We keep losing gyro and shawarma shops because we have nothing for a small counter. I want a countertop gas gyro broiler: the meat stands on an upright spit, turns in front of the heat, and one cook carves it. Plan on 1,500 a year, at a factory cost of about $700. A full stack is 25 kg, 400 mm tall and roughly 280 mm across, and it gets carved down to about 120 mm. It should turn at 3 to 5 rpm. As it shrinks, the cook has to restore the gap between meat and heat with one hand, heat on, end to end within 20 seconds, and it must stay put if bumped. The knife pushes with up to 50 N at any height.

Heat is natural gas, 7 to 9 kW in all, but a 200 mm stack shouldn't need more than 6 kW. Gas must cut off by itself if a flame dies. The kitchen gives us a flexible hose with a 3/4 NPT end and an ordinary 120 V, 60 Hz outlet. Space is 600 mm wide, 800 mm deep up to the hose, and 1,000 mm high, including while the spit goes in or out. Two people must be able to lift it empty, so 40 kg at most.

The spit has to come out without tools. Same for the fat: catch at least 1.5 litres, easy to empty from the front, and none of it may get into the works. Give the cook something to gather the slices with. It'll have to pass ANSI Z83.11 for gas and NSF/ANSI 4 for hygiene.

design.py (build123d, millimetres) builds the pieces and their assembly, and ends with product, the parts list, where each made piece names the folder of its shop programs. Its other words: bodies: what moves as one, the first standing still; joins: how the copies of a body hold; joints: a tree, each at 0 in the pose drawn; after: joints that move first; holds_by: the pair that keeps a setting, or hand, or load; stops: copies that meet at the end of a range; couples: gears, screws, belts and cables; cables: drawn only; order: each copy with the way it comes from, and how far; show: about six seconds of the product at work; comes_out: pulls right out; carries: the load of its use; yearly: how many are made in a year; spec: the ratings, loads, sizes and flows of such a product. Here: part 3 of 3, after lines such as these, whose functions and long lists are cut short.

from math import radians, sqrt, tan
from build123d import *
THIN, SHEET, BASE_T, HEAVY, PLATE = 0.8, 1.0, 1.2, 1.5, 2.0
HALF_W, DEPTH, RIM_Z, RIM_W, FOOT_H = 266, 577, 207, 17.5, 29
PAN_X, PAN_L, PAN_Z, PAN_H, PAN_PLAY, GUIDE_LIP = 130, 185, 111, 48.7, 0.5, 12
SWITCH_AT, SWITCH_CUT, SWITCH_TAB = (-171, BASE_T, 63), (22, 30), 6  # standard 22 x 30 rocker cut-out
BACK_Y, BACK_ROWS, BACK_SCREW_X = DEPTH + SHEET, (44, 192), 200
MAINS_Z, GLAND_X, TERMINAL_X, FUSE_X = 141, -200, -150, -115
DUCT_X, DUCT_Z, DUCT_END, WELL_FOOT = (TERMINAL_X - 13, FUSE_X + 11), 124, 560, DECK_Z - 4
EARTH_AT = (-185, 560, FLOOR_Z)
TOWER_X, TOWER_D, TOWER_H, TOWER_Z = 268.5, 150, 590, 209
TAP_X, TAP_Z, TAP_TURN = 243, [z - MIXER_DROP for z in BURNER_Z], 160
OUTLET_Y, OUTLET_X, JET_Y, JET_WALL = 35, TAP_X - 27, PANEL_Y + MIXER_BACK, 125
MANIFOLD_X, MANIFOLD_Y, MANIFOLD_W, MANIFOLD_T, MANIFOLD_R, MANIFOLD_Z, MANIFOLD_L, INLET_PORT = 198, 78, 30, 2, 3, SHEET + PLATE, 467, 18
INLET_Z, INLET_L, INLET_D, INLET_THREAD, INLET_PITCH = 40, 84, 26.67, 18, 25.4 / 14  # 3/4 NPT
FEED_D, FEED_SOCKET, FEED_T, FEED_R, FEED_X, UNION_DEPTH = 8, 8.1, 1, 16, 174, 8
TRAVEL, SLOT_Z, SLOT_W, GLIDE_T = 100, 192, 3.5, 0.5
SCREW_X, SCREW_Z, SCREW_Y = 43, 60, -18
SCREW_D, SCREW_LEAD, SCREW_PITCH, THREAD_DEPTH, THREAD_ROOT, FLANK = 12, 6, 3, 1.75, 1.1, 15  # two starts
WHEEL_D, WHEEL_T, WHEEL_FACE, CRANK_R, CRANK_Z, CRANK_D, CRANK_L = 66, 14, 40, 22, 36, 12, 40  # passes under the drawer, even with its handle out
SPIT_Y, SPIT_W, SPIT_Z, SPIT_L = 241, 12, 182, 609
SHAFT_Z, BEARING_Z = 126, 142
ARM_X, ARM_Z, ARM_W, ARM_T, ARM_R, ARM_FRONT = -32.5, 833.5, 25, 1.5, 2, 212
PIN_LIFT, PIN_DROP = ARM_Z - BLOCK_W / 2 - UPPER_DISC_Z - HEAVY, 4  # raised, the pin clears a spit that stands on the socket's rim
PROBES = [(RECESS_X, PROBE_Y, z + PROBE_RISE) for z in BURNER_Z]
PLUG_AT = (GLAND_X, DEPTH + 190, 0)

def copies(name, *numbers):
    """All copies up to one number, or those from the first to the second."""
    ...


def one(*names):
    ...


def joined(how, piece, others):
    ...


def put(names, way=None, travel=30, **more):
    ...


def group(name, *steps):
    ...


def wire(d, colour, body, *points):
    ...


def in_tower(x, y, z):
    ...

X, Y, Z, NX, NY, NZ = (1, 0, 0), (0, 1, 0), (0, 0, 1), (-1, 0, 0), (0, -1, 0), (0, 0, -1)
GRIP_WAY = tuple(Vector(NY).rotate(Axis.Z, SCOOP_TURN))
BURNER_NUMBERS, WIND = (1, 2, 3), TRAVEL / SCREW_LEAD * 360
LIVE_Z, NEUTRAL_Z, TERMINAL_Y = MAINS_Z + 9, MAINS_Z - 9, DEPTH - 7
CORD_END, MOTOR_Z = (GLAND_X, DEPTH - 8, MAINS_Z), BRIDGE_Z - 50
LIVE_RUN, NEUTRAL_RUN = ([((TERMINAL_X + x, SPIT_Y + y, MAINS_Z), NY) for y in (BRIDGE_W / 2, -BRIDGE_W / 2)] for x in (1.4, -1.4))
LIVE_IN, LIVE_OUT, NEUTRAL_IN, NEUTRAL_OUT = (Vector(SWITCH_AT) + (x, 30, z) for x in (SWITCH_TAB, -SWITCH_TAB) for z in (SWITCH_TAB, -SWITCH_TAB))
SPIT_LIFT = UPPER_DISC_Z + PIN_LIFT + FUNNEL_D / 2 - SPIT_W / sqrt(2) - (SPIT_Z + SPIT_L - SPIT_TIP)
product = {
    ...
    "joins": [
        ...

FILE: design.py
        *[join for side in one("Left base side", "Right base side") for join in joined("weld", side, one("Switch panel", "Rear rail", "Well back", "Bridge"))],
        *joined("weld", "Pan guide-1", one("Switch panel", "Guide end", "Deck")), *joined("weld", "Wire duct-1", one("Bridge", "Deck")),
        ["Post doubler-1", "Rear rail-1", "weld"], ["Post doubler-2", "Well back-1", "weld"],
        *joined("weld", "Fascia-1", copies("Fascia end", 2) + one("Fascia back")),
        *joined("weld", "Grease pan-1", one("Fascia back", "Pan end")),
        *[join for plate in one("Tower floor", "Tower top") for join in joined("weld", plate, one("Left tower side", "Right tower side", "Left heat shield", "Right heat shield", "Burner panel"))],
        *[join for hand in ("Left", "Right") for join in joined("weld", f"{hand} heat shield-1", one(f"{hand} tower side", "Burner panel"))],
        *[join for n in BURNER_NUMBERS for join in joined("weld", f"Burner body-{n}", [f"Mixing tube-{n}", f"Deflector-{n}", f"Burner frame-{n}"])],
        *joined("weld", "Manifold-1", one("Manifold bracket", "Manifold foot", "Inlet pipe")),
        *joined("weld", "Arm-1", one("Arm post", "Arm cap")), *joined("weld", "Arm post-1", copies("Post plate", 2)),
        *joined("weld", "Left runner-1", ["Runner leg-1", "Tower floor-1"]), *joined("weld", "Right runner-1", ["Runner leg-2", "Tower floor-1"]),
        *joined("weld", "Hub cap-1", one("Drive shaft", "Drive socket")), ["Disc sleeve-1", "Lower disc-1", "weld"], ["Upper disc-1", "Socket pin-1", "weld"],
        # nuts and studs are clinched: the sheet flows into their undercut
        *joined("press", "Switch panel-1", copies("Foot nut", 2)),
        *joined("press", "Rear rail-1", copies("Foot nut", 3, 4) + one("Earth stud")),

        *joined("press", "Left tower side-1", copies("Cover nut", 3)), *joined("press", "Right tower side-1", copies("Cover nut", 4, 6)),
        *joined("press", "Post doubler-1", copies("Post nut", 2)), *joined("press", "Post doubler-2", copies("Post nut", 3, 4)), *joined("press", "Tower floor-1", copies("Manifold stud", 2)),
        *joined("press", "Runner leg-1", copies("Runner nut", 2)), *joined("press", "Runner leg-2", copies("Runner nut", 3, 4)),
        *joined("press", "Burner panel-1", copies("Panel nut", 13)), ["Terminal stud-1", "Base back-1", "press"],
        # press fits
        *joined("press", "Drive shaft-1", copies("Bearing inner ring", 2)),
        ["Spit bush-1", "Socket pin-1", "press"], ["Grip plug-1", "Scoop grip-1", "press"],
        *joined("press", "Lead screw-1", one("Wheel pin", "Stop pin")),  # spring pins, drawn as they sit
        *[[f"Tap strap-{n}", "Manifold-1", "clamp"] for n in BURNER_NUMBERS],
        *[join for n in BURNER_NUMBERS for join in joined("clamp", f"Knob spring-{n}", [f"Gas knob-{n}", f"Tap plug-{n}"])],  # sprung between socket and stem; the knob pulls off
        *[[f"Union nut-{n + k}", f"Feed tube-{n}", "crimp"] for n in BURNER_NUMBERS for k in (0, 3)],  # the nut's olive is swaged on the tube, and the nut turns on it
        ["Circlip-1", "Drive shaft-1", "snap"], ["Housing circlip-1", "Bearing housing-1", "snap"], ["Cross pin-1", "Spit-1", "snap"],
        ["Switch-1", "Switch panel-1", "snap"], *joined("snap", "Bridge-1", copies("Grommet", 2)),
        # heat-resisting adhesive
        ["Badge-1", "Switch panel-1", "glue"], ["Control strip-1", "Right tower side-1", "glue"], ["Glide strip-1", "Left runner-1", "glue"], ["Glide strip-2", "Right runner-1", "glue"],
        ["Strainer-1", "Drain ring-1", "rests"], ["Scoop-1", "Deck-1", "rests"], ["Disc sleeve-1", "Cross pin-1", "rests"],
    ],

    "joints": [
        {"name": "spin", "type": "hinge", "on": "frame", "moves": "drive", "at": (0, SPIT_Y, BEARING_Z), "axis": Z},
        {"name": "clamp", "type": "screw", "on": "frame", "moves": "clamp knob", "at": (0, SPIT_Y, ARM_Z), "axis": NY, "pitch": 1.25, "range": [0, 3600], "comes_out": True},
        {"name": "pin lift", "type": "slide", "on": "frame", "moves": "top pin", "at": (0, SPIT_Y, ARM_Z), "axis": Z, "range": [-PIN_DROP, PIN_LIFT], "after": {"clamp": 180},
         "holds_by": one("Clamp knob", "Socket pin")},
        {"name": "spit lift", "type": "slide", "on": "drive", "moves": "spit", "at": (0, SPIT_Y, SPIT_Z), "axis": Z, "range": [0, SPIT_LIFT], "after": {"clamp": 180, "pin lift": PIN_LIFT},
         "holds_by": "hand"},  # once clear of its socket it is carried out upright
        {"name": "wind", "type": "hinge", "on": "frame", "moves": "lead screw", "at": (SCREW_X, 0, SCREW_Z), "axis": Y, "range": [0, WIND]},
        {"name": "fold", "type": "hinge", "on": "lead screw", "moves": "crank handle", "at": (SCREW_X, -CRANK_Z, SCREW_Z + CRANK_R), "axis": NX, "range": [0, 90],
         "holds_by": one("Handwheel", "Crank handle")},
        {"name": "advance", "type": "slide", "on": "frame", "moves": "tower", "at": in_tower(0, TOWER_D / 2, 0), "axis": NY, "range": [0, TRAVEL]},
        *[{"name": f"tap {n}", "type": "hinge", "on": "tower", "moves": f"knob {n}", "at": in_tower(TAP_X, 0, z), "axis": NY, "range": [0, TAP_TURN], "holds_by": [f"Gas tap-{n}", f"Tap plug-{n}"]}
          for n, z in zip(BURNER_NUMBERS, TAP_Z)],  # off, full at 90, low at the end; the push that frees it from off is left out
        {"name": "drawer", "type": "slide", "on": "frame", "moves": "drawer", "at": (0, 0, PAN_Z), "axis": NY, "range": [0, PAN_L - 15], "comes_out": True},
        {"name": "switch", "type": "hinge", "on": "frame", "moves": "rocker", "at": tuple(Vector(SWITCH_AT) + (0, -7, 0)), "axis": NX, "range": [0, 14], "holds_by": one("Switch", "Switch rocker")},
    ],
    "stops": [
        {"joint": "advance", "at": 0, "between": one("Lead nut", "Stop pin")},
        {"joint": "advance", "at": TRAVEL, "between": one("Lead nut", "Lead screw")},
        {"joint": "pin lift", "at": PIN_LIFT, "between": one("Upper disc", "Top block")},
        {"joint": "pin lift", "at": -PIN_DROP, "between": one("Socket pin", "Keeper screw")},
        {"joint": "spit lift", "at": 0, "between": one("Spit", "Drive shaft")},
        {"joint": "spit lift", "at": SPIT_LIFT, "between": one("Spit", "Socket pin")},
        {"joint": "drawer", "at": 0, "between": one("Fascia back", "Right base side")},
        *[{"joint": f"tap {n}", "at": end, "between": [f"Tap plug-{n}", f"Gas tap-{n}"]} for n in BURNER_NUMBERS for end in (0, TAP_TURN)],
    ],
    "couples": [{"follows": "advance", "drive": "wind", "ratio": SCREW_LEAD / 360, "starts": 2, "between": one("Lead nut", "Lead screw")}],

    "cables": [
        wire(8, "black rubber", "frame", (Vector(PLUG_AT) + (0, -18, 12), NY), ((GLAND_X, BACK_Y + 25, MAINS_Z), NY), (CORD_END, NY)),
        # live: cord, terminal block, fuse, switch, motor
        wire(2.5, "black rubber", "frame", (CORD_END, NY), ((TERMINAL_X - 10, TERMINAL_Y, LIVE_Z), X)),
        wire(2.5, "black rubber", "frame", ((TERMINAL_X + 10, TERMINAL_Y, LIVE_Z), X), ((FUSE_X - 5, DEPTH - 20, MAINS_Z), X)),
        wire(2.5, "black rubber", "frame", ((FUSE_X, BACK_Y - 32, MAINS_Z), NY), *LIVE_RUN, (LIVE_IN, NY)),
        wire(2.5, "black rubber", "frame", (LIVE_OUT, Y), ((-36, SPIT_Y - 5, MOTOR_Z), X)),
        # neutral: motor, switch, terminal block, cord
        wire(2.5, "white rubber", "frame", (NEUTRAL_OUT, Y), ((-36, SPIT_Y + 5, MOTOR_Z), X)),
        wire(2.5, "white rubber", "frame", ((TERMINAL_X + 10, TERMINAL_Y, NEUTRAL_Z), X), ((TERMINAL_X + 16, DUCT_END - 10, NEUTRAL_Z), NY), *NEUTRAL_RUN, (NEUTRAL_IN, NY)),
        wire(2.5, "white rubber", "frame", ((TERMINAL_X - 10, TERMINAL_Y, NEUTRAL_Z), NX), (CORD_END, Y)),
        # earth
        wire(2.5, "green rubber", "frame", (CORD_END, NY), (Vector(EARTH_AT) + (-32, -4, 50), NZ), (Vector(EARTH_AT) + (-16, 0, BASE_T + 2), X)),
        # each thermocouple to the magnet of its tap
        *[wire(2.5, "copper", "tower", (in_tower(x + 12, y, z), X), (in_tower(FEED_X - 15, MANIFOLD_Y, z + 6), Y), (in_tower(MANIFOLD_X, 125, z), X), (in_tower(TAP_X, 98, tap), NY))
          for (x, y, z), tap in zip(PROBES, TAP_Z)],
    ],
    "order": [
        # the base
        put("Deck-1"), put("Deck collar-1", Z), put("Drain ring-1", NZ),
        group("pan guide", put("Pan guide-1"), put("Guide end-1", Y)), put("@pan guide", NZ, 60), put("Bridge-1", NZ, 60),
        group("switch panel", put("Switch panel-1"), put(copies("Foot nut", 2), Z)), put("@switch panel", NY, 120),
        *[group(f"doubler {n}", put(f"Post doubler-{n}"), put(copies("Post nut", 2 * n - 1, 2 * n), NY)) for n in (1, 2)],
        group("well back", put("Well back-1"), put("@doubler 2", NZ)), put("@well back", Y), put("Wire duct-1", NZ, 60),
        put("Left base side-1", NX, 80),
        group("rear rail", put("Rear rail-1"), put(copies("Foot nut", 3, 4), Z), put("@doubler 1", Z), put("Earth stud-1", NZ)),
        put("@rear rail", Y, 120),
        put("Right base side-1", X, 80),
        put(copies("Foot", 4), NZ),
        # the drive
        group("hub", put("Drive shaft-1"), put("Drive socket-1", Z), put("Hub cap-1", NZ, 60)),
        group("shaft", put("Bearing housing-1"), *[put([f"Bearing inner ring-{n}", f"Bearing outer ring-{n}"], NZ, 50) for n in (2, 1)],
              put("Housing circlip-1", NZ), put("@hub", Z, 60), put("Circlip-1", NZ)),
        put("@shaft", Z, 90), put(one("Gear motor", "Motor shaft"), NZ, 130), put(copies("Motor screw, thread lock", 4), NZ, 110),
        # the lead screw, and the tower, which slides on from behind
        put("Screw bush-1", NY), put("Bush nut-1", Y), put("Lead screw-1", Y, 620), put(one("Handwheel", "Crank handle"), NY), put("Wheel pin-1", X),
        put("Lead nut-1", Y, 10 * SCREW_LEAD, lead=SCREW_LEAD, at=(SCREW_X, 0, SCREW_Z)),
        *[group(f"runner {n}", put(f"Runner leg-{n}"), put(copies("Runner nut", 2 * n - 1, 2 * n), way), put(f"{hand} runner-1", way)) for n, hand, way in ((1, "Left", NX), (2, "Right", X))],
        group("right shield", put("Right heat shield-1"), put("Tap baffle-1", Z, 560), put(copies("Baffle rivet", 3), NY)),
        group("burner panel", put("Burner panel-1"), put(copies("Panel nut", 12), Y), put("Panel nut-13", NX)),
        *[group(f"{hand} side", put(f"{hand} tower side-1"), put(copies("Cover nut", n, n + 2), NY)) for n, hand in ((1, "Left"), (4, "Right"))],
        group("tower", put("Tower floor-1"), put(copies("Manifold stud", 2), NZ), put("@burner panel", Y, 120), put("Left heat shield-1", NY, 150), put("@right shield", NY, 150),
              put("@Left side", NX, 80), put("@Right side", X, 80), put("Tower top-1", Z, 80), put("@runner 1", NZ), put("@runner 2", NZ), put(copies("Glide strip", 2), Y, 160)),
        put("@tower", Y, 220),
        put("Carriage-1", Y, 110), put(copies("Carriage screw", 2), Y), put("Stop pin-1", X),
        *[put(copies("Carriage screw", n, n + 1), path=[(x, 0, 0), (0, -90, 0), (0, 0, -100)]) for n, x in ((3, 30), (5, -30))],
        # the electrics; the wires go in with them, and the plug is moulded on its cord
        put(one("Switch", "Switch rocker"), NY, 50), put("Grommet-1", NY, 15), put("Grommet-2", Y, 15),
        put("Earth lug-1", Z, 15), put("Earth washer-1", Z, 15), put("Earth nut-1", Z, 15),
        group("base back", put("Base back-1"), put("Terminal stud-1", Y), put("Terminal block-1", NY), put("Terminal nut-1", NY), put(one("Cord gland", "Fuse holder"), Y, 50),
              put(one("Gland nut", "Fuse holder nut"), NY, 50)),
        put("@base back", Y, 60), put(copies("Base screw", 4), Y), put("Bottom cover-1", NZ, 60), put(copies("Base screw", 5, 8), NZ), put("Badge-1", NY), put("Mains plug-1", Y),
        # the gas train, leak tested before it goes in
        *[group(f"feed {n}", put(f"Feed tube-{n}"), put(f"Union nut-{n}", X), put(f"Union nut-{n + 3}", NX)) for n in BURNER_NUMBERS],
        *[group(f"tap {n}", put([f"Gas tap-{n}", f"Tap plug-{n}"]), put(f"Tap seal-{n}", NX)) for n in BURNER_NUMBERS],
        group("gas train", put("Manifold-1"), put("Inlet pipe-1", Y), put("Manifold foot-1", NZ), put("Manifold bracket-1", Z),
              *[step for n in BURNER_NUMBERS for step in (put(f"@tap {n}", X), put(f"Tap strap-{n}", NX, 40), put(copies("Strap screw", 2 * n - 1, 2 * n), NX, 40),
                                                           put(f"@feed {n}", NX, 60), put(f"Injector holder-{n}", NX), put(f"Injector-{n}", NX))]),
        put("@gas train", Y, 190), put("Manifold screw-1", X, 15), put(copies("Manifold nut", 2), Z, 15), put(copies("Holder nut", 3), NX),
        # the burners: each is spot welded shut with its felt pressed, and its air is set on the test bench
        *[step for n in BURNER_NUMBERS for step in (
            group(f"burner {n}", put(f"Burner body-{n}"), put(f"Deflector-{n}", NY, 60), put(f"Mixing tube-{n}", X, 100), put(f"Packing-{n}", NY), put(copies("Ceramic plaque", 2 * n - 1, 2 * n), NY),
                  put(f"Mesh guard-{n}", NY), put(f"Burner frame-{n}", NY), put(f"Venturi-{n}", X, 70), put(f"Air screw-{n}", Y)),
            put(f"@burner {n}", NY, 180))],
        put(copies("Burner screw", 12), NY), put(copies("Thermocouple", 3), path=[(68, 0, 0), (0, 150, 0)]), put(copies("Thermocouple nut", 3), NX),
        *[group(f"gas knob {n}", put(f"Gas knob-{n}"), put(f"Knob spring-{n}", Y)) for n in BURNER_NUMBERS],
        put("Control strip-1", NY), *[put(f"@gas knob {n}", NY) for n in BURNER_NUMBERS], put("Regulator-1", Y),
        put("Rear cover-1", path=[(0, 11, 0), (-110, 0, 0), (0, 100, 0)]), put(copies("Cover screw", 6), Y),
        # spit, arm and loose pieces
        put("Strainer-1", Z, 60),
        group("lower disc", put("Lower disc-1"), put("Disc sleeve-1", NZ)),
        group("spit", put("Spit-1"), put("Cross pin-1", X, 70), put("@lower disc", Z, 560)), put("@spit", Z, 40),
        group("top pin", put("Socket pin-1"), put("Upper disc-1", NZ), put("Spit bush-1", NZ)), put("@top pin", Z, 40),
        group("arm", put("Arm post-1"), put(copies("Post plate", 2), NY), put("Arm-1", NY), put("Arm cap-1", NY), put("Top block-1", NY, 130), put("Block set screw-1", NX)),
        put("@arm", Z, 850), put(copies("Post screw", 4), Y, 50), put("Clamp knob-1", NY), put("Keeper screw-1", Y),
        group("drawer", put("Fascia-1"), put("Fascia end-1", NX), put("Fascia end-2", X), put("Fascia back-1", Y), put("Grease pan-1", Y), put("Pan end-1", Y)), put("@drawer", NY, 200),
        group("scoop", put("Scoop-1"), put("Scoop grip-1", GRIP_WAY), put("Grip screw, thread lock-1", GRIP_WAY, 100), put("Grip nut-1", tuple(-v for v in GRIP_WAY)),
              put("Grip plug-1", GRIP_WAY)), put("@scoop", Z, 60),
    ],
    "show": [
        {"move": {f"tap {n}": 90 for n in BURNER_NUMBERS}, "seconds": 1},
        {"move": {"switch": 14}, "seconds": 0.3},
        {"move": {"fold": 90}, "seconds": 0.5},
        {"move": {"spin": 360, "wind": 0.8 * WIND}, "seconds": 3, "steady": True},
        {"move": {"spin": 540, "drawer": 120}, "seconds": 1.5, "steady": True},
    ],
    "carries": [{"on": one("Lower disc"), "newtons": 290}],
    "spec": {
        "size": [537, None, None], "grams": 33900, "volts": 120, "watts": 26, "rpm": 3,
        "mates": [["Regulator-1", "3/4 NPT"]],
        "hot": {**dict.fromkeys(copies("Ceramic plaque", 6) + copies("Mesh guard", 3), 850), **dict.fromkeys(copies("Burner frame", 3), 450), **dict.fromkeys(copies("Burner body", 3) + one("Burner panel"), 200)},
        "loads": [{"joint": "wind", "newton_metres": 3}, {"on": "Top block-1", "newtons": 150, "way": X}],
        "work": [{"drive": "wind", "by": "hand", "out": "advance", "travel": TRAVEL, "newtons": 60}],
        "flows": [{"of": "natural gas", "bar": 0.01, "in": in_tower(MANIFOLD_X, TOWER_D, INLET_Z), "out": in_tower(JET_WALL + 3, JET_Y, TAP_Z[0]),
                   "open": {"tap 1": 90}, "shut": {"tap 1": 0}, "bore": 3}],  # the lowest burner, as far as its injector; the other two are alike
    },
}
